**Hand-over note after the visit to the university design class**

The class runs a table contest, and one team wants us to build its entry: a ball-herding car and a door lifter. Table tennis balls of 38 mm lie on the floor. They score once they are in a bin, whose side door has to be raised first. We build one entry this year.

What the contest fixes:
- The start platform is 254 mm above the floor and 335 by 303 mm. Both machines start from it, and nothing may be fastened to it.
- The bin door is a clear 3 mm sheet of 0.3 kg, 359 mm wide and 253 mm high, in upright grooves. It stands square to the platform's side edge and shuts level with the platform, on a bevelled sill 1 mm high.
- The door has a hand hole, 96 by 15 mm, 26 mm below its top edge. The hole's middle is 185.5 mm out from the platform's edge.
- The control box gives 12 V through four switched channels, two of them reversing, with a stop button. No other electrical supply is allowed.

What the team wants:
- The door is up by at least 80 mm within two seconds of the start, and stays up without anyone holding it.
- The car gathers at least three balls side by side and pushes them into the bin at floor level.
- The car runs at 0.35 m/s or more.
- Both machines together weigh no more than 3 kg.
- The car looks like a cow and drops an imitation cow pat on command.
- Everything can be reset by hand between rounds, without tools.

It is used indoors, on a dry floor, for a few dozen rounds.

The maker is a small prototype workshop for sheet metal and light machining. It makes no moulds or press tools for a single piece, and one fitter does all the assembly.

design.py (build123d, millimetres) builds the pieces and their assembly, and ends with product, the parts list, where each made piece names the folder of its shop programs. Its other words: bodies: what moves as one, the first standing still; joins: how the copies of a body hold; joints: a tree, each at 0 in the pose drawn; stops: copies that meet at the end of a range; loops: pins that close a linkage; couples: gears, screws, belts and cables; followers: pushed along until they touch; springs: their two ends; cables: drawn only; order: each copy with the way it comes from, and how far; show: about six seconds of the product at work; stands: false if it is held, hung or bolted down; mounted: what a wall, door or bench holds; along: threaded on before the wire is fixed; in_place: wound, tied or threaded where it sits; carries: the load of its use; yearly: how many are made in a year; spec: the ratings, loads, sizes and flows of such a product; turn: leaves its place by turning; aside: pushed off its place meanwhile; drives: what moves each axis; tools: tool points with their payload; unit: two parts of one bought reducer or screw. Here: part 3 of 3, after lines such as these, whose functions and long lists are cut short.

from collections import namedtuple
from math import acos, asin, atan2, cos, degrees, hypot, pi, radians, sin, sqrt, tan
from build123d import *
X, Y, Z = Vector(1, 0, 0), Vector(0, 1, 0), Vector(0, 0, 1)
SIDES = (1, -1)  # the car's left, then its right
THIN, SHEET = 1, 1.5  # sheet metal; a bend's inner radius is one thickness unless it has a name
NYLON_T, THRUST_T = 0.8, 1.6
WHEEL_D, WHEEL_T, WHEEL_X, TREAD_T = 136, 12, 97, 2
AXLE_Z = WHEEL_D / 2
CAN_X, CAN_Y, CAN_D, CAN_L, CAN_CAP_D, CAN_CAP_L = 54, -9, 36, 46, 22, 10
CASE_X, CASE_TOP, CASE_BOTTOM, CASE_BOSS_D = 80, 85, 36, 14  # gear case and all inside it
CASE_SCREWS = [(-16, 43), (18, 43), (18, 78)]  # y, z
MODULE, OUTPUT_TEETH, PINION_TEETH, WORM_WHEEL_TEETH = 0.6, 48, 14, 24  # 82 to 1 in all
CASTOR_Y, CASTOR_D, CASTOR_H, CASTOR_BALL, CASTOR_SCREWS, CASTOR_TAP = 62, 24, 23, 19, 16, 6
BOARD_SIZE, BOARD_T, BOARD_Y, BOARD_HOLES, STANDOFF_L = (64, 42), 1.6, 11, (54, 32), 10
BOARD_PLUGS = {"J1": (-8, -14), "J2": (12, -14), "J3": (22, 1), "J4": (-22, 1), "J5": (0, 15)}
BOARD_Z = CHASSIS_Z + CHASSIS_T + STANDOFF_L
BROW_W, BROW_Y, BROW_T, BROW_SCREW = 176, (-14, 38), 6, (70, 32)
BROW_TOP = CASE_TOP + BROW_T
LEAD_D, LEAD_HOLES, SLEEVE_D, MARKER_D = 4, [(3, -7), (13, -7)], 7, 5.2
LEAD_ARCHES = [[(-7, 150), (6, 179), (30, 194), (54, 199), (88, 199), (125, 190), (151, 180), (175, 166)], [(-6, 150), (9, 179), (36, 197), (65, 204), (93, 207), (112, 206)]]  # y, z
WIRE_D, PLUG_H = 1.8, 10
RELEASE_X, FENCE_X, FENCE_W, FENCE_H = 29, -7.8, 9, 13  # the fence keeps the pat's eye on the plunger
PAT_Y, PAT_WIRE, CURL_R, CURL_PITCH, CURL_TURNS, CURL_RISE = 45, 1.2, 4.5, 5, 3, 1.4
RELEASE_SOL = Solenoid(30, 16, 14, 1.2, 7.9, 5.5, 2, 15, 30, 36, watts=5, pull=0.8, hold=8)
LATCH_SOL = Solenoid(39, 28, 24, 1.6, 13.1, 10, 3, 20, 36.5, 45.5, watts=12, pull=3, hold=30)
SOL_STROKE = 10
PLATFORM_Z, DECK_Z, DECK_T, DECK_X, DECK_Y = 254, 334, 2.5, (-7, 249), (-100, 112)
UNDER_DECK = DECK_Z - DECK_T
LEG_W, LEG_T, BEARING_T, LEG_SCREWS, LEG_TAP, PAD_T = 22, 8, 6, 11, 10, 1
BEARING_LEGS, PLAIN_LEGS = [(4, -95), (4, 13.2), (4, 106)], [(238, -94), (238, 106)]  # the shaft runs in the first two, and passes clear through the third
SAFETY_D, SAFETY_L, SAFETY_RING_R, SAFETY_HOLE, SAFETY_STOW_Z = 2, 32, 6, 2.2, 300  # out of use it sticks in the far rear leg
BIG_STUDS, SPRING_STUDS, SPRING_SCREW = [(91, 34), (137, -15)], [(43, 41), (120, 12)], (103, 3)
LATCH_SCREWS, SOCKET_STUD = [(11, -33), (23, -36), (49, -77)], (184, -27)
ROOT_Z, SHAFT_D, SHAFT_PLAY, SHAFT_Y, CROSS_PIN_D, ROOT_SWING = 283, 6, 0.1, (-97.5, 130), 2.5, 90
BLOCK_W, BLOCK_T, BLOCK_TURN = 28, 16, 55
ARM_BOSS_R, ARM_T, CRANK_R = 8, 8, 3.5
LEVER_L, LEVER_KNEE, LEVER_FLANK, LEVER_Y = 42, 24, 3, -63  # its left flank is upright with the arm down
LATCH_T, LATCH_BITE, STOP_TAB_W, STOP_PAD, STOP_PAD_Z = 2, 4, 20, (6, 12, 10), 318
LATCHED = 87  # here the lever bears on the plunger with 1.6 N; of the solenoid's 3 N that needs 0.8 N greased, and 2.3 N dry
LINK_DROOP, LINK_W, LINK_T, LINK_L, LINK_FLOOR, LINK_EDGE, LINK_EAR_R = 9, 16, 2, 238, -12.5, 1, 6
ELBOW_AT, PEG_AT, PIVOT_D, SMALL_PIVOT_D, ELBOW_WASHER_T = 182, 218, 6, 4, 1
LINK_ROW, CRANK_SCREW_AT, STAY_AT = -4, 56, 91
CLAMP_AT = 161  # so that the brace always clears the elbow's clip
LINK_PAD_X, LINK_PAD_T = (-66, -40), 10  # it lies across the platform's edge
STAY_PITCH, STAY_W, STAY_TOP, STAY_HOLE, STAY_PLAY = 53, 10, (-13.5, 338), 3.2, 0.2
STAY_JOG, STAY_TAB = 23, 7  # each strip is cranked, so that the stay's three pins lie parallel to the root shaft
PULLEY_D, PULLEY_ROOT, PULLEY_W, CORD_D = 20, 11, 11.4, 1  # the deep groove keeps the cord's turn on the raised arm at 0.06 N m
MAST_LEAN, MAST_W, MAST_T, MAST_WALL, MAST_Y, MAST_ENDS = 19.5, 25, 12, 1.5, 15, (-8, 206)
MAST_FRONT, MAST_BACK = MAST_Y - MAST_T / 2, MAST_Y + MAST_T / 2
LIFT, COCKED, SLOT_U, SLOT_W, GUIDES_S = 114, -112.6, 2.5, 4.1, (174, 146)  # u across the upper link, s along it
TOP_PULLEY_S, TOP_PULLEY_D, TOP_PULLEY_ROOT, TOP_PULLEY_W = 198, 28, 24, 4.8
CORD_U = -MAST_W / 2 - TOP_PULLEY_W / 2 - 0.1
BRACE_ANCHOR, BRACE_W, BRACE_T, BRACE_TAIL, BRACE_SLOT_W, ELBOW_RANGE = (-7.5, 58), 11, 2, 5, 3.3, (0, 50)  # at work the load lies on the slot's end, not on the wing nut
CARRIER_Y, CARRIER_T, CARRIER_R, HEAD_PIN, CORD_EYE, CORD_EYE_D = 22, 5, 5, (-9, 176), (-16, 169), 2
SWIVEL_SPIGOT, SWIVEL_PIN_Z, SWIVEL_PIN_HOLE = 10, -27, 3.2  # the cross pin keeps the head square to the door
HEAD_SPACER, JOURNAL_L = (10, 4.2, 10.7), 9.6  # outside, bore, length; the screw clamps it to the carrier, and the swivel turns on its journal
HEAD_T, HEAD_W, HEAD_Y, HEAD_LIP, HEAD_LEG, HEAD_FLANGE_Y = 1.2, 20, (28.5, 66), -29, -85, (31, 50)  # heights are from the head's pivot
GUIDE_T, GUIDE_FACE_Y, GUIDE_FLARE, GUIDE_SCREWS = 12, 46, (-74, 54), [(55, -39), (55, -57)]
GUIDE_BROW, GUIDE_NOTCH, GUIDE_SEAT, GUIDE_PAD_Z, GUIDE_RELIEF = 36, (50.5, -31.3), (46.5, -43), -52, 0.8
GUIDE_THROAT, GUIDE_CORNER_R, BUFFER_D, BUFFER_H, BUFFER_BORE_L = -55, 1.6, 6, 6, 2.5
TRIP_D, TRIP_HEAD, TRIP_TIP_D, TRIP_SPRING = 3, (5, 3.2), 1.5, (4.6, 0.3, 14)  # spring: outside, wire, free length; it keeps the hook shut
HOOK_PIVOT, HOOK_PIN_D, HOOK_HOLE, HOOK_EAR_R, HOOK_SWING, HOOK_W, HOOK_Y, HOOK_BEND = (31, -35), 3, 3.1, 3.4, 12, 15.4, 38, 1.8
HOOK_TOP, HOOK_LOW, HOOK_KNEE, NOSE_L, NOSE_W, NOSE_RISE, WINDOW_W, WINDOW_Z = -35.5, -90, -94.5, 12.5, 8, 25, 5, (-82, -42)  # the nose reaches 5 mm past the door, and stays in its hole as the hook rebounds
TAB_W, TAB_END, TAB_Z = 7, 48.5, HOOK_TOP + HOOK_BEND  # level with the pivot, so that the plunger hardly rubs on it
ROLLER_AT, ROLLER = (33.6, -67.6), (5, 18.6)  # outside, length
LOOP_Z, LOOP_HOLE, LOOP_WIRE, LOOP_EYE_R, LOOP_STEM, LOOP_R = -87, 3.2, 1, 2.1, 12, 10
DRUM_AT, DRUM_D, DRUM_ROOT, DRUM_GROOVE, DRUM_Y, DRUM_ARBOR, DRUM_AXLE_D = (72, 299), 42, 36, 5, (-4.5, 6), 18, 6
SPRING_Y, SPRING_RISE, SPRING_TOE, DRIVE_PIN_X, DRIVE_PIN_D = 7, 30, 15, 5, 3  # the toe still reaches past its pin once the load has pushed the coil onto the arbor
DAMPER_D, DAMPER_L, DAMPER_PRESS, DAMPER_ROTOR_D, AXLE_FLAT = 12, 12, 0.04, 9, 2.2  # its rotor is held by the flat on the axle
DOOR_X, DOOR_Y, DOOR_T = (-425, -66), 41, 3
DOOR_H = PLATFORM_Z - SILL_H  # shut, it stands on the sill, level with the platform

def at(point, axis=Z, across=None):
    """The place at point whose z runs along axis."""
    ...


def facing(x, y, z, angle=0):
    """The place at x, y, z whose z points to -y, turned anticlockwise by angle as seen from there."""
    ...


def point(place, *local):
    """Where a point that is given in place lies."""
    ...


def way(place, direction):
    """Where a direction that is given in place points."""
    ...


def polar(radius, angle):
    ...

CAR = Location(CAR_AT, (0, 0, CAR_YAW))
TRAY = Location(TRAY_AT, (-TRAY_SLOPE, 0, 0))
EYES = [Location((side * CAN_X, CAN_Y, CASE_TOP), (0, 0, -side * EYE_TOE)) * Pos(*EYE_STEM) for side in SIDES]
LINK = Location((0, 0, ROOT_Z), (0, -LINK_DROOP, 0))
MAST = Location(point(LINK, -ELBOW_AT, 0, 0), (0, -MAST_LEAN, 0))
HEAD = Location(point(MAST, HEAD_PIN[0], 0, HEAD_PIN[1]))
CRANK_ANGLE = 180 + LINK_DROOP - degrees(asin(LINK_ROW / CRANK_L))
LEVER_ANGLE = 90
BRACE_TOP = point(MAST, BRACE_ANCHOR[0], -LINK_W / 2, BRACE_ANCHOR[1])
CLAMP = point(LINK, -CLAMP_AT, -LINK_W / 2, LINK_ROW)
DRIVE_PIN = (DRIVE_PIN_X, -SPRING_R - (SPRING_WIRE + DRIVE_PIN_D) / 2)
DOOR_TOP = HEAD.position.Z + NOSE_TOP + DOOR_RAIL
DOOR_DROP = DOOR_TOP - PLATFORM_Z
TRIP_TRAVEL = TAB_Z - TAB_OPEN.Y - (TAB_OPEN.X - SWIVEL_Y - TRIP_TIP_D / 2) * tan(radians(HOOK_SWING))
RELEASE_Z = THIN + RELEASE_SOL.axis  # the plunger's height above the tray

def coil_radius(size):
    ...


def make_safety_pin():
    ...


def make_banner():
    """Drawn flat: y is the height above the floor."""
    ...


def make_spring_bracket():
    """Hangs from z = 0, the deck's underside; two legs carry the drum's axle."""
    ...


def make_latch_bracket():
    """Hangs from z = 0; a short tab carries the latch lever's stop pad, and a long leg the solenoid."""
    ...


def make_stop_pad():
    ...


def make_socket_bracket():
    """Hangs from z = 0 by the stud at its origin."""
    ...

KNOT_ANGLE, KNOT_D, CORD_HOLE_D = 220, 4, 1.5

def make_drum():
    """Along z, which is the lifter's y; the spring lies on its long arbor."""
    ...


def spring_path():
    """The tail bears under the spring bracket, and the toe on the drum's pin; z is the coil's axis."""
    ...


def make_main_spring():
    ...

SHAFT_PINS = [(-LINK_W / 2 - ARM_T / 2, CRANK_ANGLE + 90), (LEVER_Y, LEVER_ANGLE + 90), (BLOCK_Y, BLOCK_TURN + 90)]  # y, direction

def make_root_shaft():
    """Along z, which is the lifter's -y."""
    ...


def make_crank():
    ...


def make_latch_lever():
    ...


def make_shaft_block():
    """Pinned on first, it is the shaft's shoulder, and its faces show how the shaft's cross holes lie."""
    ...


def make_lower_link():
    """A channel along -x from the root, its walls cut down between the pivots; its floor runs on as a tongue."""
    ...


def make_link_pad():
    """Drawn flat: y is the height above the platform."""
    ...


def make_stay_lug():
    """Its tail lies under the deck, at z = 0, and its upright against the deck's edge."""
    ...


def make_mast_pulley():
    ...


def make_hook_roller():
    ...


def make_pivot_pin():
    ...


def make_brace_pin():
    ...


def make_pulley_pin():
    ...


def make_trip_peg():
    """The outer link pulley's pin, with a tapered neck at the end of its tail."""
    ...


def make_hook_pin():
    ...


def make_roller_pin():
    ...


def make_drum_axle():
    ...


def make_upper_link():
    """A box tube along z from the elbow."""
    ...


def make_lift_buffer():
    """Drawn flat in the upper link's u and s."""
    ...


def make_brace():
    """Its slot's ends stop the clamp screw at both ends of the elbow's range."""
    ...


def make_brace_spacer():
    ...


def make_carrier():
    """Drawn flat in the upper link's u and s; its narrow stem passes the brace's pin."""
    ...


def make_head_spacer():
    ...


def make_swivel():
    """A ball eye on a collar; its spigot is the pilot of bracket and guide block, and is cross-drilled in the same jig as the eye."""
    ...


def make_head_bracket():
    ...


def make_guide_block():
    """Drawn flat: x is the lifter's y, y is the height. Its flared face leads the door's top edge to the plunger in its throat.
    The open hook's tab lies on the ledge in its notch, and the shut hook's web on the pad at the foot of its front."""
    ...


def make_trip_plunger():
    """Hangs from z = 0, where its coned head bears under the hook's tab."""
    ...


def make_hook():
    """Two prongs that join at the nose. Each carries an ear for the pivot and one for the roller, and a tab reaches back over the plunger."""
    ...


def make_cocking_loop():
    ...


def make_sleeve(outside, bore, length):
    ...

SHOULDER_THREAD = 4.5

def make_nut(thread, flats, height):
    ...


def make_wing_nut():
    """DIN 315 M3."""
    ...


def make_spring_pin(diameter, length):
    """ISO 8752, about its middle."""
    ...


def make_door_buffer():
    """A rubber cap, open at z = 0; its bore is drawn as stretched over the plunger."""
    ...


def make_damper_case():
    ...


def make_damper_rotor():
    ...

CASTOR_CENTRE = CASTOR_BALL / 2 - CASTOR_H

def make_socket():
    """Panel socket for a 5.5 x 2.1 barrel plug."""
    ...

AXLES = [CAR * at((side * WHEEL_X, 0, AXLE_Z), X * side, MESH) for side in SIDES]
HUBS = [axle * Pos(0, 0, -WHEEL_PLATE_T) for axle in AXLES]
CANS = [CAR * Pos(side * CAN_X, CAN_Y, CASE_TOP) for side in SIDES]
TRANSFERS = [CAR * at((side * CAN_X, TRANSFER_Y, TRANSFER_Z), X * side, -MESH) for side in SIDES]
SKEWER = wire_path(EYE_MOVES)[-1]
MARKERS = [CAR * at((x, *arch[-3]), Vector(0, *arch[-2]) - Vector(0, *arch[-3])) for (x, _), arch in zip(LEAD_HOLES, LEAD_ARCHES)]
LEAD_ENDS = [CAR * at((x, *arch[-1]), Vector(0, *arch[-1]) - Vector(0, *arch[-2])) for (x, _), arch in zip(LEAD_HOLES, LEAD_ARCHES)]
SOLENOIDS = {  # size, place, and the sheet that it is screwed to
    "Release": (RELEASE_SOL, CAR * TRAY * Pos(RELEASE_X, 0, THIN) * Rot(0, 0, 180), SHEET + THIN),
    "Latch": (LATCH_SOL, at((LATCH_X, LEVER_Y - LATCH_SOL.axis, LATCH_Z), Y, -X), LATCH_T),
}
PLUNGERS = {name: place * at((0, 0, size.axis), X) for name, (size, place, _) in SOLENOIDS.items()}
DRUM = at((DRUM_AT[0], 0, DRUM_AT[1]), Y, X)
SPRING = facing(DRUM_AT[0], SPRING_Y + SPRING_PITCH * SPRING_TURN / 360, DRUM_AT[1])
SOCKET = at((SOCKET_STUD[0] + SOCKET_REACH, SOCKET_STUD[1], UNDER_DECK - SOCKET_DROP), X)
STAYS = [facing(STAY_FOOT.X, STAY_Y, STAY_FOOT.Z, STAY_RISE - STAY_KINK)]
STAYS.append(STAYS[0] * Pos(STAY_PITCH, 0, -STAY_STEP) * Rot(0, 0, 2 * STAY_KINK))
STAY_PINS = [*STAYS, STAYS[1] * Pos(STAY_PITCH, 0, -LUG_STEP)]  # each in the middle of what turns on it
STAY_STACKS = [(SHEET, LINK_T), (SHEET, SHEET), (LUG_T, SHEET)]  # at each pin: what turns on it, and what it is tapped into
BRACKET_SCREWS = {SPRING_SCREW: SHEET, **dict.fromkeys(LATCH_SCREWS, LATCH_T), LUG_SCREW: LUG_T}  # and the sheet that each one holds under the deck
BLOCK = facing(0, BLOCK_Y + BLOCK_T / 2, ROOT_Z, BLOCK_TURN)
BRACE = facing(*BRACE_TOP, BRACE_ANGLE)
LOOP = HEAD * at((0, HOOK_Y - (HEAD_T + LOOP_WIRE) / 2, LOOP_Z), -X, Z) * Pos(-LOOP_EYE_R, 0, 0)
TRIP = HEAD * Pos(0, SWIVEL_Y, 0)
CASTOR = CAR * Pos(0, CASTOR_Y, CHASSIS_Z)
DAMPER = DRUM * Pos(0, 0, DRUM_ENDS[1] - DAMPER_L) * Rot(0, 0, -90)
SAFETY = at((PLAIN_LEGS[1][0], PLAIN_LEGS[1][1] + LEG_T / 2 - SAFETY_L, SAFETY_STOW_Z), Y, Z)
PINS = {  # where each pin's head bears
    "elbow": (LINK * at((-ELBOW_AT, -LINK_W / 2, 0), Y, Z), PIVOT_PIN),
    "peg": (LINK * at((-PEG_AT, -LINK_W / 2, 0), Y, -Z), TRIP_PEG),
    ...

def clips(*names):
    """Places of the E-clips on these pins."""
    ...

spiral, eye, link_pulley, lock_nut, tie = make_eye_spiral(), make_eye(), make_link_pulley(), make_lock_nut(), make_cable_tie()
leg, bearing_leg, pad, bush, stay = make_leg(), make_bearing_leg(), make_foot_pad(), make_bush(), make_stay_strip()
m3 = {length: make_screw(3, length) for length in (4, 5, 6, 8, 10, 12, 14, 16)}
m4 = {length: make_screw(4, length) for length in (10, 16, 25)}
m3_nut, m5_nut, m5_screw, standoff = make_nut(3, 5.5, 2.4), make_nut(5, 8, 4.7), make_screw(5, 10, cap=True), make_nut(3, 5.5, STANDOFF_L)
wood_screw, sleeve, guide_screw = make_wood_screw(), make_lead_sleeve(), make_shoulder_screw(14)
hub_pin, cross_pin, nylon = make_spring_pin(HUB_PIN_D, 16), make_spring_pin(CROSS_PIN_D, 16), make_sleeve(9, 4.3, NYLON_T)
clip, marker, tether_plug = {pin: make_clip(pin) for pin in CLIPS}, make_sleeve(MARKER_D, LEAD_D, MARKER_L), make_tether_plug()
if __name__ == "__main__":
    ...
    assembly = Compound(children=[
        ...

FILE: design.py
        *[at((0, y + side * BEARING_T / 2, ROOT_Z), -Y * side) * bush for (_, y), side in zip(BEARING_LEGS, SIDES)],  # Bush
        facing(0, BEARING_LEGS[0][1] - BEARING_T / 2, 0) * make_banner(),  # Banner-1
        SAFETY * make_safety_pin(),  # Safety pin-1
        Pos(0, 0, UNDER_DECK) * make_stay_lug(),  # Stay lug-1
        Pos(0, 0, UNDER_DECK) * make_spring_bracket(),  # Spring bracket-1
        Pos(0, 0, UNDER_DECK) * make_latch_bracket(),  # Latch bracket-1
        at((LEVER_FLANK, LEVER_Y, STOP_PAD_Z), -X, Y) * make_stop_pad(),  # Stop pad-1
        Pos(*SOCKET_STUD, UNDER_DECK) * make_socket_bracket(),  # Socket bracket-1
        *[Pos(x, y, DECK_Z) * m5_screw for x, y in BIG_STUDS],  # Big stud
        *[at((x, y, UNDER_DECK - SHEET), -Z) * m5_nut for x, y in BIG_STUDS],  # Big nut
        *[at((x, y, UNDER_DECK - SHEET), -Z) * m3[12] for x, y in (*SPRING_STUDS, SOCKET_STUD)],  # Stud
        *[Pos(x, y, DECK_Z) * m3_nut for x, y in (*SPRING_STUDS, SOCKET_STUD)],  # Stud nut
        *[Pos(x, y, DECK_Z) * m3[10] for x, y in BRACKET_SCREWS],  # Bracket screw
        *[at((*place, UNDER_DECK - sheet), -Z) * lock_nut for place, sheet in BRACKET_SCREWS.items()],  # Bracket nut
        SOCKET * make_socket(),  # Socket-1
        SOCKET * at((0, 0, -SHEET), -Z) * make_nut(8, 10, 2),  # Socket nut-1
        DRUM * make_drum(),  # Drum-1
        DRUM * Pos(DRIVE_PIN[0], -DRIVE_PIN[1], DRUM_Y[0] + 8) * make_spring_pin(DRIVE_PIN_D, 16),  # Drive pin-1
        DAMPER * make_damper_case(),  # Damper case-1
        DAMPER * make_damper_rotor(),  # Damper rotor-1
        PINS["drum"][0] * make_drum_axle(),  # Drum axle-1
        clips("drum")[0] * clip[DRUM_AXLE_D],  # Axle clip-1
        SPRING * make_main_spring(),  # Main spring-1

        facing(0, 0, ROOT_Z) * make_root_shaft(),  # Root shaft-1
        facing(0, -LINK_W / 2, ROOT_Z, CRANK_ANGLE) * make_crank(),  # Crank-1
        facing(0, LEVER_Y + ARM_T / 2, ROOT_Z, LEVER_ANGLE) * make_latch_lever(),  # Latch lever-1
        *[facing(0, y, ROOT_Z) * at((0, 0, 0), polar(1, angle)) * cross_pin for y, angle in SHAFT_PINS],  # Cross pin
        BLOCK * make_shaft_block(),  # Shaft block-1
        BLOCK * Pos(0, 0, BLOCK_T) * make_sleeve(12, 6.4, THRUST_T),  # Thrust washer-1
        LINK * make_lower_link(),  # Lower link-1
        LINK * at((-CRANK_SCREW_AT, -LINK_W / 2 - ARM_T, LINK_ROW), -Y) * m3[14],  # Crank screw-1
        LINK * at((-CRANK_SCREW_AT, LINK_T - LINK_W / 2, LINK_ROW), Y, X) * lock_nut,  # Crank nut-1
        facing(0, LINK_PAD_T / 2, PLATFORM_Z) * make_link_pad(),  # Link pad-1
        *[place * stay for place in STAYS],  # Stay strip
        *[place * at((0, 0, -eye_t / 2 - STAY_PLAY), -Z) * m3[8] for place, (eye_t, _) in zip(STAY_PINS, STAY_STACKS)],  # Stay screw
        *[place * Pos(0, 0, eye_t / 2 + STAY_PLAY + tapped) * lock_nut for place, (eye_t, tapped) in zip(STAY_PINS, STAY_STACKS)],  # Stay nut
        *[LINK * at((x, 0, 0), Y) * link_pulley for x in (0, -PEG_AT)],  # Link pulley
        PINS["peg"][0] * make_trip_peg(),  # Trip peg-1
        PINS["elbow"][0] * make_pivot_pin(),  # Pivot pin-1
        PINS["brace"][0] * make_brace_pin(),  # Brace pin-1
        *[place * clip[PIVOT_D] for place in clips("elbow", "peg", "brace")],  # Pin clip
        MAST * at((0, LINK_W / 2, 0), Y) * make_sleeve(12, 6.4, ELBOW_WASHER_T),  # Elbow washer-1
        LINK * at((-CLAMP_AT, LINK_T - LINK_W / 2, LINK_ROW), Y) * m3[8],  # Clamp screw-1
        LINK * facing(-CLAMP_AT, -LINK_W / 2 - BRACE_T, LINK_ROW) * make_wing_nut(),  # Wing nut-1

        MAST * Pos(0, MAST_Y, 0) * make_upper_link(),  # Upper link-1
        MAST * at((CORD_U, MAST_Y, TOP_PULLEY_S), X) * make_mast_pulley(),  # Mast pulley-1
        PINS["pulley"][0] * make_pulley_pin(),  # Pulley pin-1
        clips("pulley")[0] * clip[SMALL_PIVOT_D],  # Pulley clip-1
        MAST * facing(0, MAST_BACK - MAST_WALL, 0) * make_lift_buffer(),  # Lift buffer-1
        BRACE * make_brace(),  # Brace-1
        at(BRACE_TOP, Y) * make_brace_spacer(),  # Brace spacer-1
        MAST * facing(0, CARRIER_Y + CARRIER_T, 0) * make_carrier(),  # Carrier-1
        *[MAST * facing(SLOT_U, CARRIER_Y, s) * guide_screw for s in GUIDES_S],  # Guide screw
        *[MAST * at((SLOT_U, y + 0.1, s), Y) * nylon for y in (MAST_FRONT - 1, MAST_BACK) for s in GUIDES_S],  # Glide washer
        HEAD * at((0, CARRIER_Y + CARRIER_T + HEAD_SPACER[2] + JOURNAL_L, 0), Y) * m4[25],  # Head screw-1
        HEAD * at((0, CARRIER_Y + CARRIER_T, 0), Y) * make_head_spacer(),  # Head spacer-1
        TRIP * make_swivel(),  # Swivel-1
        TRIP * at((0, 0, SWIVEL_PIN_Z), X) * make_spring_pin(CROSS_PIN_D, GUIDE_T),  # Swivel pin-1
        HEAD * make_head_bracket(),  # Head bracket-1
        HEAD * Location(Plane.YZ) * make_guide_block(),  # Guide block-1
        *[HEAD * at((-GUIDE_T / 2, *screw), -X) * m3[16] for screw in GUIDE_SCREWS],  # Block screw
        *[HEAD * at((GUIDE_T / 2 + HEAD_T, *screw), X, Z) * m3_nut for screw in GUIDE_SCREWS],  # Block nut
        TRIP * Pos(0, 0, TAB_Z) * make_trip_plunger(),  # Trip plunger-1
        TRIP * Pos(0, 0, GUIDE_SEAT[1]) * make_sleeve(TRIP_SPRING[0], TRIP_SPRING[0] - 2 * TRIP_SPRING[1], TAB_Z - TRIP_HEAD[1] - GUIDE_SEAT[1]),  # Trip spring-1
        TRIP * at((0, 0, GUIDE_THROAT), -Z) * make_door_buffer(),  # Door buffer-1
        PINS["hook"][0] * make_hook_pin(),  # Hook pin-1
        PINS["roller"][0] * make_roller_pin(),  # Roller pin-1
        *[place * clip[HOOK_PIN_D] for place in clips("hook", "roller")],  # Hook clip

        HEAD * make_hook(),  # Hook-1
        HEAD * at((0, *ROLLER_AT), X) * make_hook_roller(),  # Hook roller-1
        LOOP * make_cocking_loop(),  # Cocking loop-1
        HEAD * at((0, HOOK_Y + HEAD_T / 2, LOOP_Z), Y) * m3[5],  # Loop screw-1
        HEAD * facing(0, HOOK_Y - HEAD_T / 2 - LOOP_WIRE, LOOP_Z) * m3_nut,  # Loop nut-1
    ])


# ---- The product
def made(material, finish, *names, **more):
    return {name: {"folder": name.lower().replace(" ", "_"), "material": material, "finish": finish, **more} for name in names}


def bought(what, *names, **more):
    return {name: {"bought": what, **more} for name in names}


def thread(d, start, end, male=False):
    return {"male": male, "d": d, "pitch": {3: 0.5, 4: 0.7, 8: 1}[d], "from": list(start), "to": list(end)}


def copies(name, *numbers):
    """Copies 1 to n for one number, or else those that are listed."""
    return [f"{name}-{k}" for k in (range(1, numbers[0] + 1) if len(numbers) == 1 else numbers)]


def xyz(vector):
    return [round(value, 4) for value in vector]


def joint(name, kind, on, place, axis, moves=None, **more):
    return {"name": name, "type": kind, "on": on, "moves": moves or name, "at": xyz(place), "axis": xyz(axis), **more}


def put(pieces, direction, travel):
    return {"put": [pieces] if isinstance(pieces, str) else pieces, "from": xyz(direction), "travel": travel}


def put_by(pieces, *moves):
    """A way in of several straight moves, from the piece's place outward."""
    return {"put": [pieces] if isinstance(pieces, str) else pieces, "path": [xyz(move) for move in moves]}


def group(name, first, *steps):
    return {"group": name, "steps": [{"put": [first] if isinstance(first, str) else first}, *steps]}


def cable(d, finish, *points):
    return {"d": d, "finish": finish, "through": [[body, xyz(place), xyz(direction)] for body, place, direction in points]}


def run(body, place, points):
    """Cable points in one body, each heading from the one before to the one after."""
    ends = [point(place, *p) for p in points]
    return [(body, p, (ends[min(k + 1, len(ends) - 1)] - ends[max(k - 1, 0)]).normalized()) for k, p in enumerate(ends)]


AL_SHEET, AL_BAR, AL_SECTION = "aluminium 5052-H32", "aluminium 6061-T6", "aluminium 6063-T6"
STAINLESS, PIN_STEEL, BRASS, ACETAL = "stainless steel 304", "stainless steel 303", "brass C260", "acetal (POM)"
AL_HARD, HARD_STEEL, MILD_STEEL, SPRING_STRIP = "aluminium 7075-T6", "stainless steel 420", "mild steel S235", "stainless spring steel 301"
MOTOR = "right-angle gear motor 12 V, worm and spur gearbox 82:1, 60 rpm"
CASTOR_UNIT = f"ball castor, {CASTOR_BALL} mm plastic ball, {CASTOR_H} high"
DAMPER_UNIT = f"barrel rotary damper {DAMPER_D} x {DAMPER_L}, ribbed case, for a 6 mm shaft with a flat, 7 N mm at 20 rpm"
LEFT, AHEAD = way(CAR, X), way(CAR, -Y)
UP_MAST, ACROSS_MAST, UP_LINK, DOWN_TRAY, OFF_TRAY = way(MAST, Z), way(MAST, X), way(LINK, Z), way(CAR * TRAY, Y), way(CAR * TRAY, Z)
HANDS = [("left", 1, LEFT), ("right", 2, -LEFT)]
RAISED, PAT_SLIDE, HEAD_TILT = {"root": ROOT_SWING}, 126, 5
SPUR_RATIO = OUTPUT_TEETH / PINION_TEETH
CORD_R = (DRUM_ROOT + CORD_D) / 2


def case_threads(side):
    return [*[thread(4, (side * CASE_X, y, z), (side * (CASE_X - 10), y, z)) for y, z in CASE_SCREWS],
            thread(3, (side * BROW_SCREW[0], BROW_SCREW[1], CASE_TOP), (side * BROW_SCREW[0], BROW_SCREW[1], CASE_TOP - 8))]


def clip_step(copy, pin):
    return put(copy, way(PINS[pin][0], -X), 10)


def pin_step(k):
    return put(f"Cross pin-{k}", -way(facing(0, 0, 0), polar(1, SHAFT_PINS[k - 1][1])), 25)


def solenoid_copies(name):
    return [f"{name} {part}-1" for part in ("solenoid", "plunger", "spring")]


def solenoid_pieces(name, frame_grams, plunger_grams):
    size = SOLENOIDS[name][0]
    what = f"pull solenoid 12 V, {size.watts} W, frame {size.length} x {size.width} x {size.height}, stroke {SOL_STROKE}"
    holes = [thread(3, (side * size.holes / 2, 0, 0), (side * size.holes / 2, 0, size.wall)) for side in SIDES]
    return {**bought(what, f"{name} solenoid", material="steel DC01", finish="black paint", grams=frame_grams, threads=holes),
            **bought(what, f"{name} plunger", material="free-cutting steel 11SMnPb30", finish="zinc steel", grams=plunger_grams),
            **bought(what, f"{name} spring", material="spring steel", finish="steel", grams=0.3)}


def drive(place, turn, distance):
    """Joint values of the car at a place on its line, once it has spun so far to its left and has run so many millimetres."""
    spin = radians(turn) * (WHEEL_X + WHEEL_T / 2)
    return {"car.slide": place, "car.turn": turn, "left wheel": round(degrees((distance - spin) / AXLE_Z)), "right wheel": round(degrees((distance + spin) / AXLE_Z))}


def plug(name, rise=0):
    """Top of a connector on the junction board."""
    return (BOARD_PLUGS[name][0], BOARD_Y + BOARD_PLUGS[name][1], BOARD_Z + BOARD_T + PLUG_H + rise)


def lead(k):
    """From its connector through its sleeve in the brow plate, then in an arch to the rear."""
    name, hole = f"J{k + 1}", LEAD_HOLES[k]
    points = run("car", CAR, [plug(name), plug(name, 6), (*hole, CASE_TOP - 6), (*hole, BROW_TOP + 20), *[(hole[0], y, z) for y, z in LEAD_ARCHES[k]]])
    straight = {2: Z, 3: Z, len(points) - 3: way(MARKERS[k], Z), len(points) - 2: way(MARKERS[k], Z)}
    return cable(LEAD_D, "black rubber", *[(body, place, straight.get(n, direction)) for n, (body, place, direction) in enumerate(points)])


def wire_pair(body, place, points, spread):
    return [cable(WIRE_D, f"{colour} plastic", *run(body, place * Pos(spread * side), points)) for colour, side in zip(("red", "black"), SIDES)]


MOTOR_WIRES = [[plug(name), plug(name, 8), (side * 27, 6, 74), (side * (CAN_X - CAN_D / 2 - 1), CAN_Y, CASE_TOP - 6)] for name, side in zip(("J3", "J4"), SIDES)]
RELEASE_WIRES = [plug("J5"), plug("J5", 8), (18, 42, 74), (35, 48, 92), point(TRAY, RELEASE_X + 6, 14, 3), point(TRAY, RELEASE_X + 4, coil_radius(RELEASE_SOL), RELEASE_Z)]
LATCH_WIRES = [*[point(SOLENOIDS["Latch"][1], x, 0, LATCH_SOL.axis + coil_radius(LATCH_SOL) + rise) for x, rise in ((-10, 0), (-13, 8))], (135, -36, 308), point(SOCKET, 0, 0, -24), point(SOCKET, 0, 0, -13)]
CORD_TURNS = [(angle, 1.1 * (KNOT_ANGLE + 360 - angle) / 360) for angle in range(KNOT_ANGLE + 360, -70, -40)]  # over half a turn stays on the drum when it is cocked
RED_R, TOP_R = (PULLEY_ROOT + CORD_D) / 2, (TOP_PULLEY_ROOT + CORD_D) / 2

product = {
    "name": "Contest robot: ball-herding car and door lifter",
    "yearly": 1,
    "pieces": {  # screws that end in a metal thread or a plain nut are set with medium threadlocker; pivots, plungers and the upper link's slot are greased
        **bought("contest table, corner with the door's guides", "Contest table", material="plywood", finish="#d8d6cf paint", prop=True),
        **bought("contest table, start platform", "Start platform", material="plywood", finish="#f7cf1a paint", prop=True),
        **bought("contest table, bin door", "Bin door", material="acrylic", finish="clear", prop=True),

        **made(AL_SHEET, "aluminium", "Chassis", "Backstop", "Wheel plate", "Spring bracket", "Latch bracket", "Socket bracket", "Stripper", "Head bracket"),
        **made(AL_SHEET, "aluminium", "Stay strip", threads=[thread(3, (STAY_PITCH, 0, -STAY_JOG - SHEET / 2), (STAY_PITCH, 0, SHEET / 2 - STAY_JOG))]),
        **made(AL_SHEET, "white paint", "Hood", "Snout", "Left skid", "Right skid"),
        **made(AL_SHEET, "#e0b32c paint", "Tray"),
        **made("plywood", "white paint", "Cheek", "Wheel disc"),
        **made("plywood", "plywood", "Brow plate"),
        **made("rubber NR", "#e6cd8c rubber", "Tread"),
        **made("rubber NR", "black rubber", "Foot pad", "Link pad", "Stop pad", "Lift buffer"),
        **made("acrylic", "#17452f plastic", "Horn"),
        **made("phosphor bronze", "bronze", "Eye spiral", flexible=True),
        **made(BRASS, "brass", "Cow pat", flexible=True),
        **made("FR4", "green plastic", "Junction board"),
        **made("card", "white card", "Banner"),
        **made(AL_BAR, "aluminium", "Deck", "Hub", "Bearing leg", "Latch lever", "Shaft block", "Swivel"),
        **made(MILD_STEEL, "zinc steel", "Leg"),
        **made(AL_BAR, "black paint", "Crank"),
        **made(AL_SECTION, "aluminium", "Lower link", "Upper link", "Brace spacer"),
        **made(AL_HARD, "aluminium", "Carrier"),
        **made("phosphor bronze", "bronze", "Bush", "Hook roller"),
        **made(HARD_STEEL, "stainless steel", "Root shaft", "Pivot pin", "Brace pin", "Trip peg", "Hook", "Trip plunger"),
        **made(PIN_STEEL, "stainless steel", "Pulley pin", "Hook pin", "Roller pin", "Drum axle", "Head spacer"),
        **made(STAINLESS, "stainless steel", "Cocking loop", flexible=True),
        **made(STAINLESS, "stainless steel", "Safety pin"),
        **made(SPRING_STRIP, "stainless steel", "Stay lug"),
        **made("spring steel", "steel", "Main spring", flexible=True),
        **made(BRASS, "brass", "Brace"),
        **made(ACETAL, "white plastic", "Drum"),
        **made(ACETAL, "#c8402f plastic", "Link pulley"),
        **made(ACETAL, "black plastic", "Mast pulley"),
        **made(ACETAL, "#2f5cb0 plastic", "Guide block"),

        **bought(MOTOR, "Left gear case", material="PA6-GF30", finish="black plastic", grams=70, threads=case_threads(1)),
        **bought(MOTOR, "Right gear case", material="PA6-GF30", finish="black plastic", grams=70, threads=case_threads(-1)),
        **bought(MOTOR, "Motor can", material="steel DC01", finish="zinc steel", grams=150),
        **bought(MOTOR, "Armature", material="steel C45", finish="copper", grams=75),
        **bought(MOTOR, "Transfer gear", material=ACETAL, finish="white plastic", grams=10),
        **bought(MOTOR, "Output shaft", material="steel C45", finish="steel", grams=45),
        **solenoid_pieces("Release", 24, 6),
        **solenoid_pieces("Latch", 95, 27),
        **bought(CASTOR_UNIT, "Castor cup", material="ABS", finish="black plastic",
                 threads=[thread(3, (side * CASTOR_SCREWS / 2, 0, 0), (side * CASTOR_SCREWS / 2, 0, -CASTOR_TAP)) for side in SIDES]),
        **bought(CASTOR_UNIT, "Castor ball", material=ACETAL, finish="white plastic"),
        **bought(DAMPER_UNIT, "Damper case", material="PC", finish="black plastic"),
        **bought(DAMPER_UNIT, "Damper rotor", material=ACETAL, finish="white plastic"),
        **bought("compression spring {1} x {0} x {2} free, 7 coils".format(*TRIP_SPRING), "Trip spring", material="spring steel", finish="steel"),
        **bought("table tennis ball 38 mm", "Eye", material="ABS", finish="#f2b04a plastic", grams=2.5),
        **bought("cable sleeve for a 4 mm lead, 7 mm hole", "Lead sleeve", material="rubber", finish="black rubber"),
        **bought("nylon lead tie, 2.5 wide", "Cable tie", material="PA6", finish="black plastic"),
        **bought("rubber end cap 6 x 6, for a 3 mm rod", "Door buffer", material="rubber", finish="black rubber"),
        **bought("heat-shrink sleeve, blue", "Blue marker", material="PVC", finish="#3f7fc8 plastic"),
        **bought("heat-shrink sleeve, yellow", "Yellow marker", material="PVC", finish="#f2d21c plastic"),
        **bought("Micro-Fit 3.0 latching plug, 4 poles, 5 A", "Tether plug", material="PA6", finish="black plastic", grams=1),
        **bought("JACK 5.5x2.1", "Socket"),
        **bought("panel nut M8x1", "Socket nut", material="brass C360", finish="nickel", threads=[thread(8, (0, 0, 0), (0, 0, 2))]),
        **bought("hexagon standoff M3x10", "Standoff", material=AL_BAR, finish="aluminium", threads=[thread(3, (0, 0, 0), (0, 0, STANDOFF_L))]),
        **bought("shoulder screw 4x14 M3", "Guide screw", material=STAINLESS, finish="stainless steel", threads=[thread(3, (0, 0, 0), (0, 0, -SHOULDER_THREAD), male=True)]),
        **bought("plastic washer M6, 6.4 x 12 x 1, thin, nylon", "Elbow washer", material="PA6", finish="white plastic"),
        **bought("spring pin ISO 8752 3x16", "Hub pin", "Drive pin", material="spring steel", finish="blackened steel", flexible=True),
        **bought("spring pin ISO 8752 2.5x16", "Cross pin", material="spring steel", finish="blackened steel", flexible=True),
        **bought("spring pin ISO 8752 2.5x12", "Swivel pin", material="spring steel", finish="blackened steel", flexible=True),
        **bought("ISO7380 M3x4", "Latch screw", "Release screw"),
        **bought("ISO7380 M3x5", "Loop screw", finish="zinc steel"),
        **bought("ISO7380 M3x6", "Standoff screw", "Board screw", "Castor screw", finish="zinc steel"),
        **bought("ISO7380 M3x8", "Stay screw", "Clamp screw", finish="zinc steel"),
        **bought("ISO7380 M3x10", "Leg screw", "Bracket screw", finish="zinc steel"),
        **bought("ISO7380 M3x12", "Brow screw", "Tray screw"),
        **bought("ISO7380 M3x12", "Stud", finish="zinc steel"),
        **bought("ISO7380 M3x14", "Shell screw", finish="white paint"),
        **bought("ISO7380 M3x14", "Crank screw"),
        **bought("ISO7380 M3x16", "Block screw", finish="zinc steel"),
        **bought("ISO7380 M4x10", "Motor screw"),
        **bought("ISO7380 M4x16", "Cheek screw"),
        **bought("ISO7380 M4x25", "Head screw", finish="zinc steel"),
        **bought("ISO4762 M5x10", "Big stud", finish="zinc steel"),
        **bought("ISO4032 M3", "Stud nut", "Block nut", "Loop nut", finish="zinc steel"),
        **bought("ISO4032 M5", "Big nut"),
        **bought("ISO10511 M3", "Shell nut", "Tray nut", "Bracket nut", "Crank nut", "Stay nut", finish="zinc steel"),
        **bought("DIN315 M3", "Wing nut"),
        **bought("WOOD 3x12", "Wheel screw"),
        **bought("NYLON M4", "Glide washer"),
        **bought("NYLON M6", "Thrust washer"),
        **bought("DIN6799 2.3", "Hook clip"),
        **bought("DIN6799 3.2", "Pulley clip"),
        **bought("DIN6799 4", "Pin clip", "Axle clip"),
    },
    "bodies": {
        "base": ["Contest table-1", "Start platform-1", "Deck-1"],
        "car": ["Chassis-1", "Backstop-1", "Castor cup-1", *copies("Castor screw", 2), *copies("Standoff", 4), *copies("Standoff screw", 4), "Junction board-1", *copies("Board screw", 4),
                "Left gear case-1", "Right gear case-1", *copies("Motor can", 2), *copies("Motor screw", 2), *copies("Cheek", 2), *copies("Cheek screw", 4), "Left skid-1", "Right skid-1",
                "Hood-1", "Snout-1", *copies("Shell screw", 8), *copies("Shell nut", 8), "Brow plate-1", *copies("Brow screw", 2), *copies("Horn", 2), *copies("Eye spiral", 2),
                *copies("Eye", 2), *copies("Lead sleeve", 2), *copies("Cable tie", 2), "Blue marker-1", "Yellow marker-1", *copies("Tether plug", 2),
                "Tray-1", *copies("Tray screw", 2), *copies("Tray nut", 2), "Stripper-1", "Release solenoid-1", "Release spring-1", *copies("Release screw", 2)],
        **{f"{hand} wheel": [*[f"{name}-{k}" for name in ("Output shaft", "Hub", "Hub pin", "Wheel plate", "Wheel disc", "Tread")], *copies("Wheel screw", 3 * k - 2, 3 * k - 1, 3 * k)] for hand, k, _ in HANDS},
        **{f"{hand} transfer": [f"Transfer gear-{k}"] for hand, k, _ in HANDS},
        **{f"{hand} armature": [f"Armature-{k}"] for hand, k, _ in HANDS},
        "castor": ["Castor ball-1"],
        "release": ["Release plunger-1"],
        "pat": ["Cow pat-1"],
        "latch": ["Latch plunger-1"],
        "safety": ["Safety pin-1"],
        "lower link": ["Lower link-1", "Root shaft-1", "Crank-1", "Latch lever-1", *copies("Cross pin", 3), "Shaft block-1", "Thrust washer-1", "Crank screw-1", "Crank nut-1", "Link pad-1",
                       "Stay screw-1", "Stay nut-1", "Trip peg-1", "Pivot pin-1", *copies("Pin clip", 2), "Elbow washer-1", "Clamp screw-1", "Wing nut-1"],
        "lower stay": ["Stay strip-1", "Stay screw-2", "Stay nut-2"],
        "upper stay": ["Stay strip-2", "Stay screw-3", "Stay nut-3"],
        "root pulley": ["Link pulley-1"],
        "elbow pulley": ["Link pulley-2"],
        "upper link": ["Upper link-1", "Pulley pin-1", "Pulley clip-1", "Lift buffer-1", "Brace pin-1", "Pin clip-3", "Brace spacer-1"],
        "mast pulley": ["Mast pulley-1"],
        "brace": ["Brace-1"],
        "carrier": ["Carrier-1", *copies("Guide screw", 2), *copies("Glide washer", 4), "Head screw-1", "Head spacer-1"],
        "head": ["Swivel-1", "Swivel pin-1", "Head bracket-1", "Guide block-1", *copies("Block screw", 2), *copies("Block nut", 2), "Trip spring-1", "Hook pin-1", "Hook clip-1"],
        "trip": ["Trip plunger-1", "Door buffer-1"],
        "hook": ["Hook-1", "Roller pin-1", "Hook clip-2", "Cocking loop-1", "Loop screw-1", "Loop nut-1"],
        "roller": ["Hook roller-1"],
        "drum": ["Drum-1", "Drive pin-1", "Damper case-1"],
        "door": ["Bin door-1"],
    },
    "joins": [
        ["Start platform-1", "Contest table-1", "glue"],
        *[[pad, leg, "glue"] for pad, leg in zip(copies("Foot pad", 5), copies("Bearing leg", 3) + copies("Leg", 2))],
        *[[pad, "Start platform-1", "rests"] for pad in copies("Foot pad", 5)],
        *[[f"Bush-{k}", f"Bearing leg-{k}", "press"] for k in (1, 2)],
        ["Banner-1", "Bearing leg-1", "glue"], ["Banner-1", "Leg-1", "glue"], ["Link pad-1", "Lower link-1", "glue"], ["Stop pad-1", "Latch bracket-1", "glue"],
        *[[pin, piece, "press"] for pin, hub in zip(copies("Cross pin", 3), ("Crank-1", "Latch lever-1", "Shaft block-1")) for piece in (hub, "Root shaft-1")],
        ["Swivel pin-1", "Swivel-1", "press"], ["Swivel pin-1", "Guide block-1", "press"], ["Drive pin-1", "Drum-1", "press"], ["Damper case-1", "Drum-1", "press"],
        ["Door buffer-1", "Trip plunger-1", "glue"], ["Lift buffer-1", "Upper link-1", "glue"],
        *[join for k in (1, 2) for join in (
            [f"Tread-{k}", f"Wheel disc-{k}", "glue"], [f"Hub pin-{k}", f"Hub-{k}", "press"], [f"Hub pin-{k}", f"Output shaft-{k}", "press"], [f"Horn-{k}", "Brow plate-1", "glue"],
            [f"Eye spiral-{k}", "Brow plate-1", "glue"], [f"Eye-{k}", f"Eye spiral-{k}", "glue"], [f"Lead sleeve-{k}", "Brow plate-1", "press"])],
    ],
    "joints": [
        # The car runs free on the floor
        joint("car", "turn-slide", "base", CAR.position, AHEAD, about=xyz(Z), range={"slide": [0, 260], "turn": [-180, 180]}, loose=True),
        *[joint(f"{hand} wheel", "hinge", "car", AXLES[k - 1].position, LEFT) for hand, k, _ in HANDS],
        *[joint(f"{hand} transfer", "hinge", "car", TRANSFERS[k - 1].position, LEFT) for hand, k, _ in HANDS],
        *[joint(f"{hand} armature", "hinge", "car", CANS[k - 1].position, Z) for hand, k, _ in HANDS],
        joint("castor", "ball", "car", point(CASTOR, 0, 0, CASTOR_CENTRE), Z, slack=True),
        joint("release", "slide", "car", PLUNGERS["Release"].position, way(PLUNGERS["Release"], Z), range=[-SOL_STROKE, 0]),
        # The pat slides off the tray's end and falls
        joint("pat", "slide", "car", point(CAR * TRAY, 0, PAT_Y, 0), DOWN_TRAY, range=[0, PAT_SLIDE], after={"car.slide": 200, "release": -SOL_STROKE}, loose=True),
        joint("latch", "slide", "base", PLUNGERS["Latch"].position, way(PLUNGERS["Latch"], Z), range=[-SOL_STROKE, 0]),
        joint("safety", "slide", "base", point(SAFETY, 0, 0, SAFETY_L), Y, range=[0, SAFETY_L + 5], loose=True),
        # The arm is raised by hand, clicks past the latch plunger, lies under it, and falls when it is drawn
        joint("root", "hinge", "base", LINK.position, Y, "lower link", range=[0, ROOT_SWING], after={"latch": -SOL_STROKE, "hook": HOOK_SWING}, holds_by="hand"),
        joint("lower stay", "hinge", "lower link", STAY_PINS[0].position, Y),
        joint("upper stay", "hinge", "lower stay", STAY_PINS[1].position, Y),
        joint("root pulley", "hinge", "lower link", LINK.position, Y),
        joint("elbow pulley", "hinge", "lower link", point(LINK, -PEG_AT, 0, 0), Y),
        joint("elbow", "hinge", "lower link", MAST.position, Y, "upper link", range=list(ELBOW_RANGE), after={"root": 30}, holds_by=["Wing nut-1", "Brace-1"]),
        joint("brace", "hinge", "upper link", BRACE_TOP, Y),
        joint("mast pulley", "hinge", "upper link", point(MAST, CORD_U, MAST_Y, TOP_PULLEY_S), ACROSS_MAST),
        joint("lift", "slide", "upper link", HEAD.position, UP_MAST, "carrier", range=[-LIFT, 0], after=RAISED),
        # The head hangs plumb and has no stop; its range is the most that it swings in use
        joint("head", "hinge", "carrier", HEAD.position, Y, range=[-30, 30], after={"door": -DOOR_DROP}, holds_by="load"),
        joint("hook", "hinge", "head", point(HEAD, 0, *HOOK_PIVOT), -X, range=[0, HOOK_SWING], after={"door": 1}, holds_by=["Hook-1", "Bin door-1"]),
        joint("trip", "slide", "head", point(TRIP, 0, 0, TAB_Z), Z, range=[-round(TRIP_TRAVEL, 2), 0]),
        joint("roller", "hinge", "hook", point(HEAD, 0, *ROLLER_AT), X),
        joint("drum", "hinge", "base", DRUM.position, -Y),
        joint("door", "slide", "base", (sum(DOOR_X) / 2, DOOR_Y, DOOR_TOP), Z, range=[-DOOR_DROP, DOOR_H], after=RAISED, comes_out=True, holds_by="load"),
    ],
    "stops": [
        {"joint": "root", "at": 0, "between": ["Latch lever-1", "Stop pad-1"]},
        {"joint": "root", "at": ROOT_SWING, "between": ["Crank-1", "Deck-1"]},
        *[{"joint": "elbow", "at": end, "between": ["Brace-1", "Clamp screw-1"]} for end in ELBOW_RANGE],
        {"joint": "lift", "at": 0, "between": ["Guide screw-1", "Lift buffer-1"]},
        {"joint": "lift", "at": -LIFT, "between": ["Guide screw-2", "Upper link-1"]},
        {"joint": "door", "at": -DOOR_DROP, "between": ["Bin door-1", "Contest table-1"]},
        *[{"joint": "hook", "at": end, "between": ["Hook-1", "Guide block-1"]} for end in (0, HOOK_SWING)],
    ],
    "loops": [{"between": ["brace", "lower link"], "type": "slot", "at": xyz(CLAMP), "axis": xyz(Y), "along": xyz(way(BRACE, X))},
              {"between": ["upper stay", "base"], "at": xyz(STAY_PINS[2].position), "axis": xyz(Y)}],
    "followers": [{"joint": "trip", "between": ["Trip plunger-1", "Hook-1"], "toward": 1}],
    "couples": [
        *[{"follows": f"{hand} transfer", "drive": f"{hand} wheel", "ratio": -SPUR_RATIO, "between": [f"Transfer gear-{k}", f"Output shaft-{k}"], "unit": True} for hand, k, _ in HANDS],
        *[{"follows": f"{hand} armature", "drive": f"{hand} transfer", "ratio": WORM_WHEEL_TEETH, "between": [f"Armature-{k}", f"Transfer gear-{k}"], "unit": True} for hand, k, _ in HANDS],
        {"follows": "drum", "drive": "lift", "ratio": -degrees(1 / CORD_R), "cable": True},
    ],
    "springs": [
        {"copy": "Main spring-1", "from": ["base", xyz(point(SPRING, *spring_path()[0] @ 0))], "to": ["drum", xyz(point(SPRING, *spring_path()[-1] @ (DRIVE_PIN_X / SPRING_TOE)))]},
        {"copy": "Trip spring-1", "from": ["head", xyz(point(TRIP, 0, 0, GUIDE_SEAT[1]))], "to": ["trip", xyz(point(TRIP, 0, 0, TAB_Z - TRIP_HEAD[1]))]},
        *[{"copy": f"{name} spring-1", "from": [fixed, xyz(point(PLUNGERS[name], 0, 0, size.length / 2))], "to": [name.lower(), xyz(point(PLUNGERS[name], 0, 0, size.clip))]}
          for (name, (size, _, _)), fixed in zip(SOLENOIDS.items(), ("car", "base"))],
    ],
    "drives": [
        *[{"joint": f"{hand} wheel", "by": [f"Motor can-{k}", f"Armature-{k}"], "rated": 0.6, "peak": 1.4, "speed": 360} for hand, k, _ in HANDS],
        *[{"joint": name.lower(), "by": solenoid_copies(name)[:2], "rated": size.pull, "peak": size.hold, "speed": 200} for name, (size, _, _) in SOLENOIDS.items()],
    ],
    "tools": [{"on": "Hook-1", "at": xyz(point(HEAD, 0, DOOR_Y + DOOR_T / 2, HOOK_KNEE + 2)), "payload_kg": 0.3}],
    "carries": [{"on": ["Deck-1"], "newtons": 16}],  # the car starts on it
    # Supply: 12 V, 5.5 A for the car and 1 A for the lifter, from the contest's control box, which holds the reversing switches and the stop button that cuts all channels.
    #   right motor, 2.5 A at its peak: channel 1, blue lead, J1.1-4, PTC F1, J4
    #   left motor, 2.5 A at its peak: channel 2, yellow lead, J2.1-4, PTC F2, J3
    #   release solenoid, 0.4 A: channel 3, blue lead, J1.5-6, PTC F3 and diode D1, J5
    #   the PTCs hold 1.1 A (F1, F2) and 0.14 A (F3), so a stalled motor or a solenoid that is left on trips its fuse
    #   latch solenoid, 1 A: channel 4, with its fuse and diode in the box, the lifter's own lead into its socket
    "cables": [
        cable(CORD_D, "black rubber", *[("drum", point(DRUM, *(polar(CORD_R, angle) + Z * shift)), way(DRUM, polar(1, angle - 90))) for angle, shift in CORD_TURNS],
              ("base", (0, 0, ROOT_Z - RED_R), way(LINK, -X)), ("lower link", point(LINK, -PEG_AT, 0, -RED_R), way(LINK, -X)),
              ("lower link", point(LINK, -PEG_AT - RED_R, 0, 0), UP_LINK), ("upper link", point(MAST, CORD_U, MAST_Y - TOP_R, TOP_PULLEY_S), UP_MAST),
              ("upper link", point(MAST, CORD_U, MAST_Y, TOP_PULLEY_S + TOP_R), Y), ("upper link", point(MAST, CORD_U, MAST_Y + TOP_R, TOP_PULLEY_S), -UP_MAST),
              ("carrier", point(MAST, CORD_EYE[0], CARRIER_Y + CARRIER_T + 0.5, CORD_EYE[1]), -UP_MAST)),
        lead(0), lead(1),
        *wire_pair("car", CAR, MOTOR_WIRES[0], Y * 2), *wire_pair("car", CAR, MOTOR_WIRES[1], Y * 2), *wire_pair("car", CAR, RELEASE_WIRES, X * 2),
        *wire_pair("base", Location(), LATCH_WIRES, Z * 1.5),
    ],
    "order": [
        {"put": ["Contest table-1"]},
        put("Start platform-1", Z, 20),
        put("Bin door-1", Z, 200),

        group("lifter", "Deck-1",
              put(copies("Leg", 2), -Z, 10), put(copies("Leg screw", *range(7, 11)), Z, 15),
              put(["Spring bracket-1", "Socket bracket-1"], -Z, 60), put_by("Stay lug-1", -X * 55),
              put(copies("Big stud", 2) + copies("Bracket screw", 1, 5), Z, 15), put(copies("Stud", 3), -Z, 15),
              put(copies("Big nut", 2) + copies("Bracket nut", 1, 5), -Z, 10), put(copies("Stud nut", 3), Z, 15),
              put("Socket-1", X, 20), put("Socket nut-1", -X, 15),
              group("drum", "Drum-1", put(["Damper case-1", "Damper rotor-1"], Y, 15), put("Drive pin-1", Y, 45), put("Main spring-1", Y, 45)), put("@drum", -Z, 60),
              put("Drum axle-1", -Y, 70), clip_step("Axle clip-1", "drum"),
              group("latch", "Latch bracket-1", put("Stop pad-1", X, 5), put(solenoid_copies("Latch"), Y, 35), put(copies("Latch screw", 2), -Y, 8)), put("@latch", -Z, 90),
              put(copies("Bracket screw", 2, 3, 4), Z, 15), put(copies("Bracket nut", 2, 3, 4), -Z, 10),
              group("hook", "Hook-1",
                    put_by("Loop screw-1", Y * 5.5, Z * 10), put("Cocking loop-1", -Y, 5), put("Loop nut-1", -Y, 5), put("Hook roller-1", -Y, 10), put("Roller pin-1", -X, 30), clip_step("Hook clip-2", "roller")),
              group("head", "Head bracket-1",
                    put("Guide block-1", -Z, 70), put(copies("Block screw", 2), -X, 20), put(copies("Block nut", 2), X, 6),
                    group("trip", "Trip plunger-1", put("Trip spring-1", -Z, 25)), put("@trip", Z, 40), put("Door buffer-1", -Z, 40), put("Swivel-1", Z, 15), put("Swivel pin-1", -X, 25),
                    put("@hook", -Y, 30), put("Hook pin-1", -X, 35), clip_step("Hook clip-1", "hook"), put("Head spacer-1", -Y, 15)),
              group("mast", "Upper link-1",
                    put("Lift buffer-1", UP_MAST, 35), put("Pulley pin-1", ACROSS_MAST, 40), put("Mast pulley-1", -ACROSS_MAST, 10), clip_step("Pulley clip-1", "pulley"),
                    put("Brace pin-1", Y, 40), put("Brace spacer-1", -Y, 25),
                    *[step for k in (1, 2) for step in (group(f"guide {k}", f"Guide screw-{k}", put(f"Glide washer-{k}", Y, 20)), put(f"@guide {k}", -Y, 25))],
                    put(copies("Glide washer", 3, 4), Y, 8), put("Carrier-1", Y, 8), put("@head", Y, 20), put("Head screw-1", Y, 30)),
              group("arm", "Lower link-1",
                    put("Link pad-1", -UP_LINK, 5), put("Crank-1", -Y, 5), put("Crank screw-1", -Y, 20), put_by("Crank nut-1", Y * 4.5, UP_LINK * 15),
                    put_by("Clamp screw-1", Y * 8.5, UP_LINK * 15), put(copies("Link pulley", 2), UP_LINK, 25), put("Trip peg-1", -Y, 50), clip_step("Pin clip-2", "peg"),
                    put("Pivot pin-1", -Y, 40), put("Elbow washer-1", Y, 20), put("@mast", Y, 25), clip_step("Pin clip-1", "elbow"),
                    put("Brace-1", -Y, 12), clip_step("Pin clip-3", "brace"), put("Wing nut-1", -Y, 10)),
              # Everything on the root shaft is threaded on singly; the front legs are screwed tight with the shaft in them, which lines up their bushes
              *[group(f"bearing leg {k}", f"Bearing leg-{k}", put(f"Bush-{k}", Y * side, 12)) for k, side in zip((1, 2), SIDES)],
              group("root", "Root shaft-1",
                    put("Shaft block-1", Y, 25), pin_step(3), put("Thrust washer-1", -Y, 215), put("Bearing leg-3", -Y, 215), put("@bearing leg 2", -Y, 120),
                    put("@arm", -Y, 115), pin_step(1), put("Latch lever-1", -Y, 45), pin_step(2), put("@bearing leg 1", -Y, 15)),
              put_by("@root", -Z * 20, -X * 60), put(copies("Leg screw", 6), Z, 15), put(copies("Foot pad", 5), -Z, 5),
              group("stay", "Stay strip-1", put("Stay strip-2", Y, 5), put("Stay screw-2", Y, 10), put("Stay nut-2", -Y, 6)),
              put("@stay", way(STAYS[0], Y), 40), put(copies("Stay screw", 1, 3), Y, 10), put_by("Stay nut-1", -Y * 5, UP_LINK * 15), put("Stay nut-3", -Y, 6),
              put("Banner-1", -Y, 5), put("Safety pin-1", Y, 40)),
        {**put("@lifter", Z, 120), "aside": {"Bin door-1": xyz(-Z * DOOR_DROP)}},  # it is stood on the platform with the door shut

        group("car", "Chassis-1",
              put(["Castor cup-1", "Castor ball-1"], -Z, 10), put(copies("Castor screw", 2), Z, 10),
              *[step for hand, k, out in HANDS for step in (
                  put_by([f"{hand.title()} gear case-1", *[f"{name}-{k}" for name in ("Motor can", "Armature", "Transfer gear", "Output shaft")]], out * -22, Z * 60),
                  put(f"Motor screw-{k}", out, 15))],
              put(copies("Standoff", 4), Z, 60), put(copies("Standoff screw", 4), -Z, 10), put("Junction board-1", Z, 100), put(copies("Board screw", 4), Z, 10),
              group("shell", "Hood-1",
                    *[step for hand, k, out in HANDS for step in (put(f"Cheek-{k}", out, 5), put_by(f"{hand.title()} skid-1", -Z * 30))],
                    put("Snout-1", AHEAD, 40), put("Backstop-1", -AHEAD, 25),
                    *[step for _, k, out in HANDS for step in (put(copies("Shell screw", *range(k, 9, 2)), out, 15), put(copies("Shell nut", *range(k, 9, 2)), -out, 8))]),
              put("@shell", AHEAD, 80), *[put(copies("Cheek screw", k, k + 2), out, 20) for _, k, out in HANDS],
              group("brow", "Brow plate-1",
                    put(copies("Horn", 2), Z, 10), put(copies("Lead sleeve", 2), Z, 10),
                    group("tray", "Tray-1", put("Stripper-1", OFF_TRAY, 5), put("Cow pat-1", OFF_TRAY, 20),
                          put_by(solenoid_copies("Release"), LEFT * 10, OFF_TRAY * 20), put(copies("Release screw", 2), -OFF_TRAY, 8)),
                    put("@tray", Z, 70), put(copies("Tray screw", 2), Z, 15), put(copies("Tray nut", 2), -Z, 10), {"put": copies("Cable tie", 2), "in_place": "tied"}),
              put("@brow", Z, 70), put(copies("Brow screw", 2), Z, 15),
              *[step for k in (1, 2) for step in (group(f"eye {k}", f"Eye spiral-{k}", put(f"Eye-{k}", way(CAR * EYES[k - 1], SKEWER % 1), 25)), put(f"@eye {k}", Z, 70))],
              *[step for hand, k, out in HANDS for step in (
                  group(f"{hand} wheel", f"Wheel disc-{k}", put(f"Tread-{k}", out, 15), put(f"Wheel plate-{k}", -out, 5), put(f"Hub-{k}", -out, 10),
                        put(copies("Wheel screw", 3 * k - 2, 3 * k - 1, 3 * k), -out, 15)),
                  put(f"@{hand} wheel", out, 25), put(f"Hub pin-{k}", way(HUBS[k - 1], Y), 25))]),
        put("@car", Z, 50), put("Blue marker-1", way(MARKERS[0], Z), 40), put("Yellow marker-1", way(MARKERS[1], Z), 40),
        *[put(f"Tether plug-{k + 1}", way(place, Z), 10) for k, place in enumerate(LEAD_ENDS)],
    ],
    "show": [
        {"move": {"door": 1}, "seconds": 0.1},  # the door is let down, and the arm is set, cocked, raised and latched
        {"move": {"hook": HOOK_SWING}, "seconds": 0.1},
        {"move": {"door": -DOOR_DROP, "latch": -SOL_STROKE}, "seconds": 0.3},
        {"move": {"root": 15, "hook": 0}, "seconds": 0.2},
        {"move": {"root": 30, "elbow": 30, "head": -30}, "seconds": 0.4},
        {"move": {"elbow": 0, "head": 0}, "seconds": 0.4},
        {"move": {"lift": -LIFT, "head": HEAD_TILT}, "seconds": 0.5},
        {"move": {"hook": HOOK_SWING}, "seconds": 0.1},
        {"move": {"lift": COCKED, "root": ROOT_SWING}, "seconds": 0.5},
        {"move": {"latch": 0}, "seconds": 0.1},
        {"move": {"root": LATCHED}, "seconds": 0.1},
        {"move": {"latch": -SOL_STROKE}, "seconds": 0.2},  # the round starts: the arm falls, the door trips the hook and is snatched up
        {"move": {"root": 1.8}, "seconds": 0.5},
        {"move": {"root": 1.3, "hook": 0, "lift": COCKED - 1}, "seconds": 0.1},
        {"move": {"root": 0, "head": 0, "lift": -DOOR_DROP / cos(radians(MAST_LEAN))}, "seconds": 0.1},
        {"move": {"lift": 0, "door": 0, "latch": 0}, "seconds": 0.4},
        {"move": drive(200, 0, 200), "seconds": 0.8},  # the car sweeps out, turns, brings its scoop to the open door and drops the pat
        {"move": drive(200, 180, 200), "seconds": 1.2},
        {"move": drive(30, 180, 370), "seconds": 0.7},
        {"move": drive(30, 140, 370), "seconds": 0.3},
        {"move": {"release": -SOL_STROKE}, "seconds": 0.1},
        {"move": {"pat": PAT_SLIDE}, "seconds": 0.5},
    ],
    "stands": False, "mounted": ["Contest table-1"],  # a corner of the fixed arena; both machines only stand on it
    "spec": {"grams": 2350, "volts": 12},
}
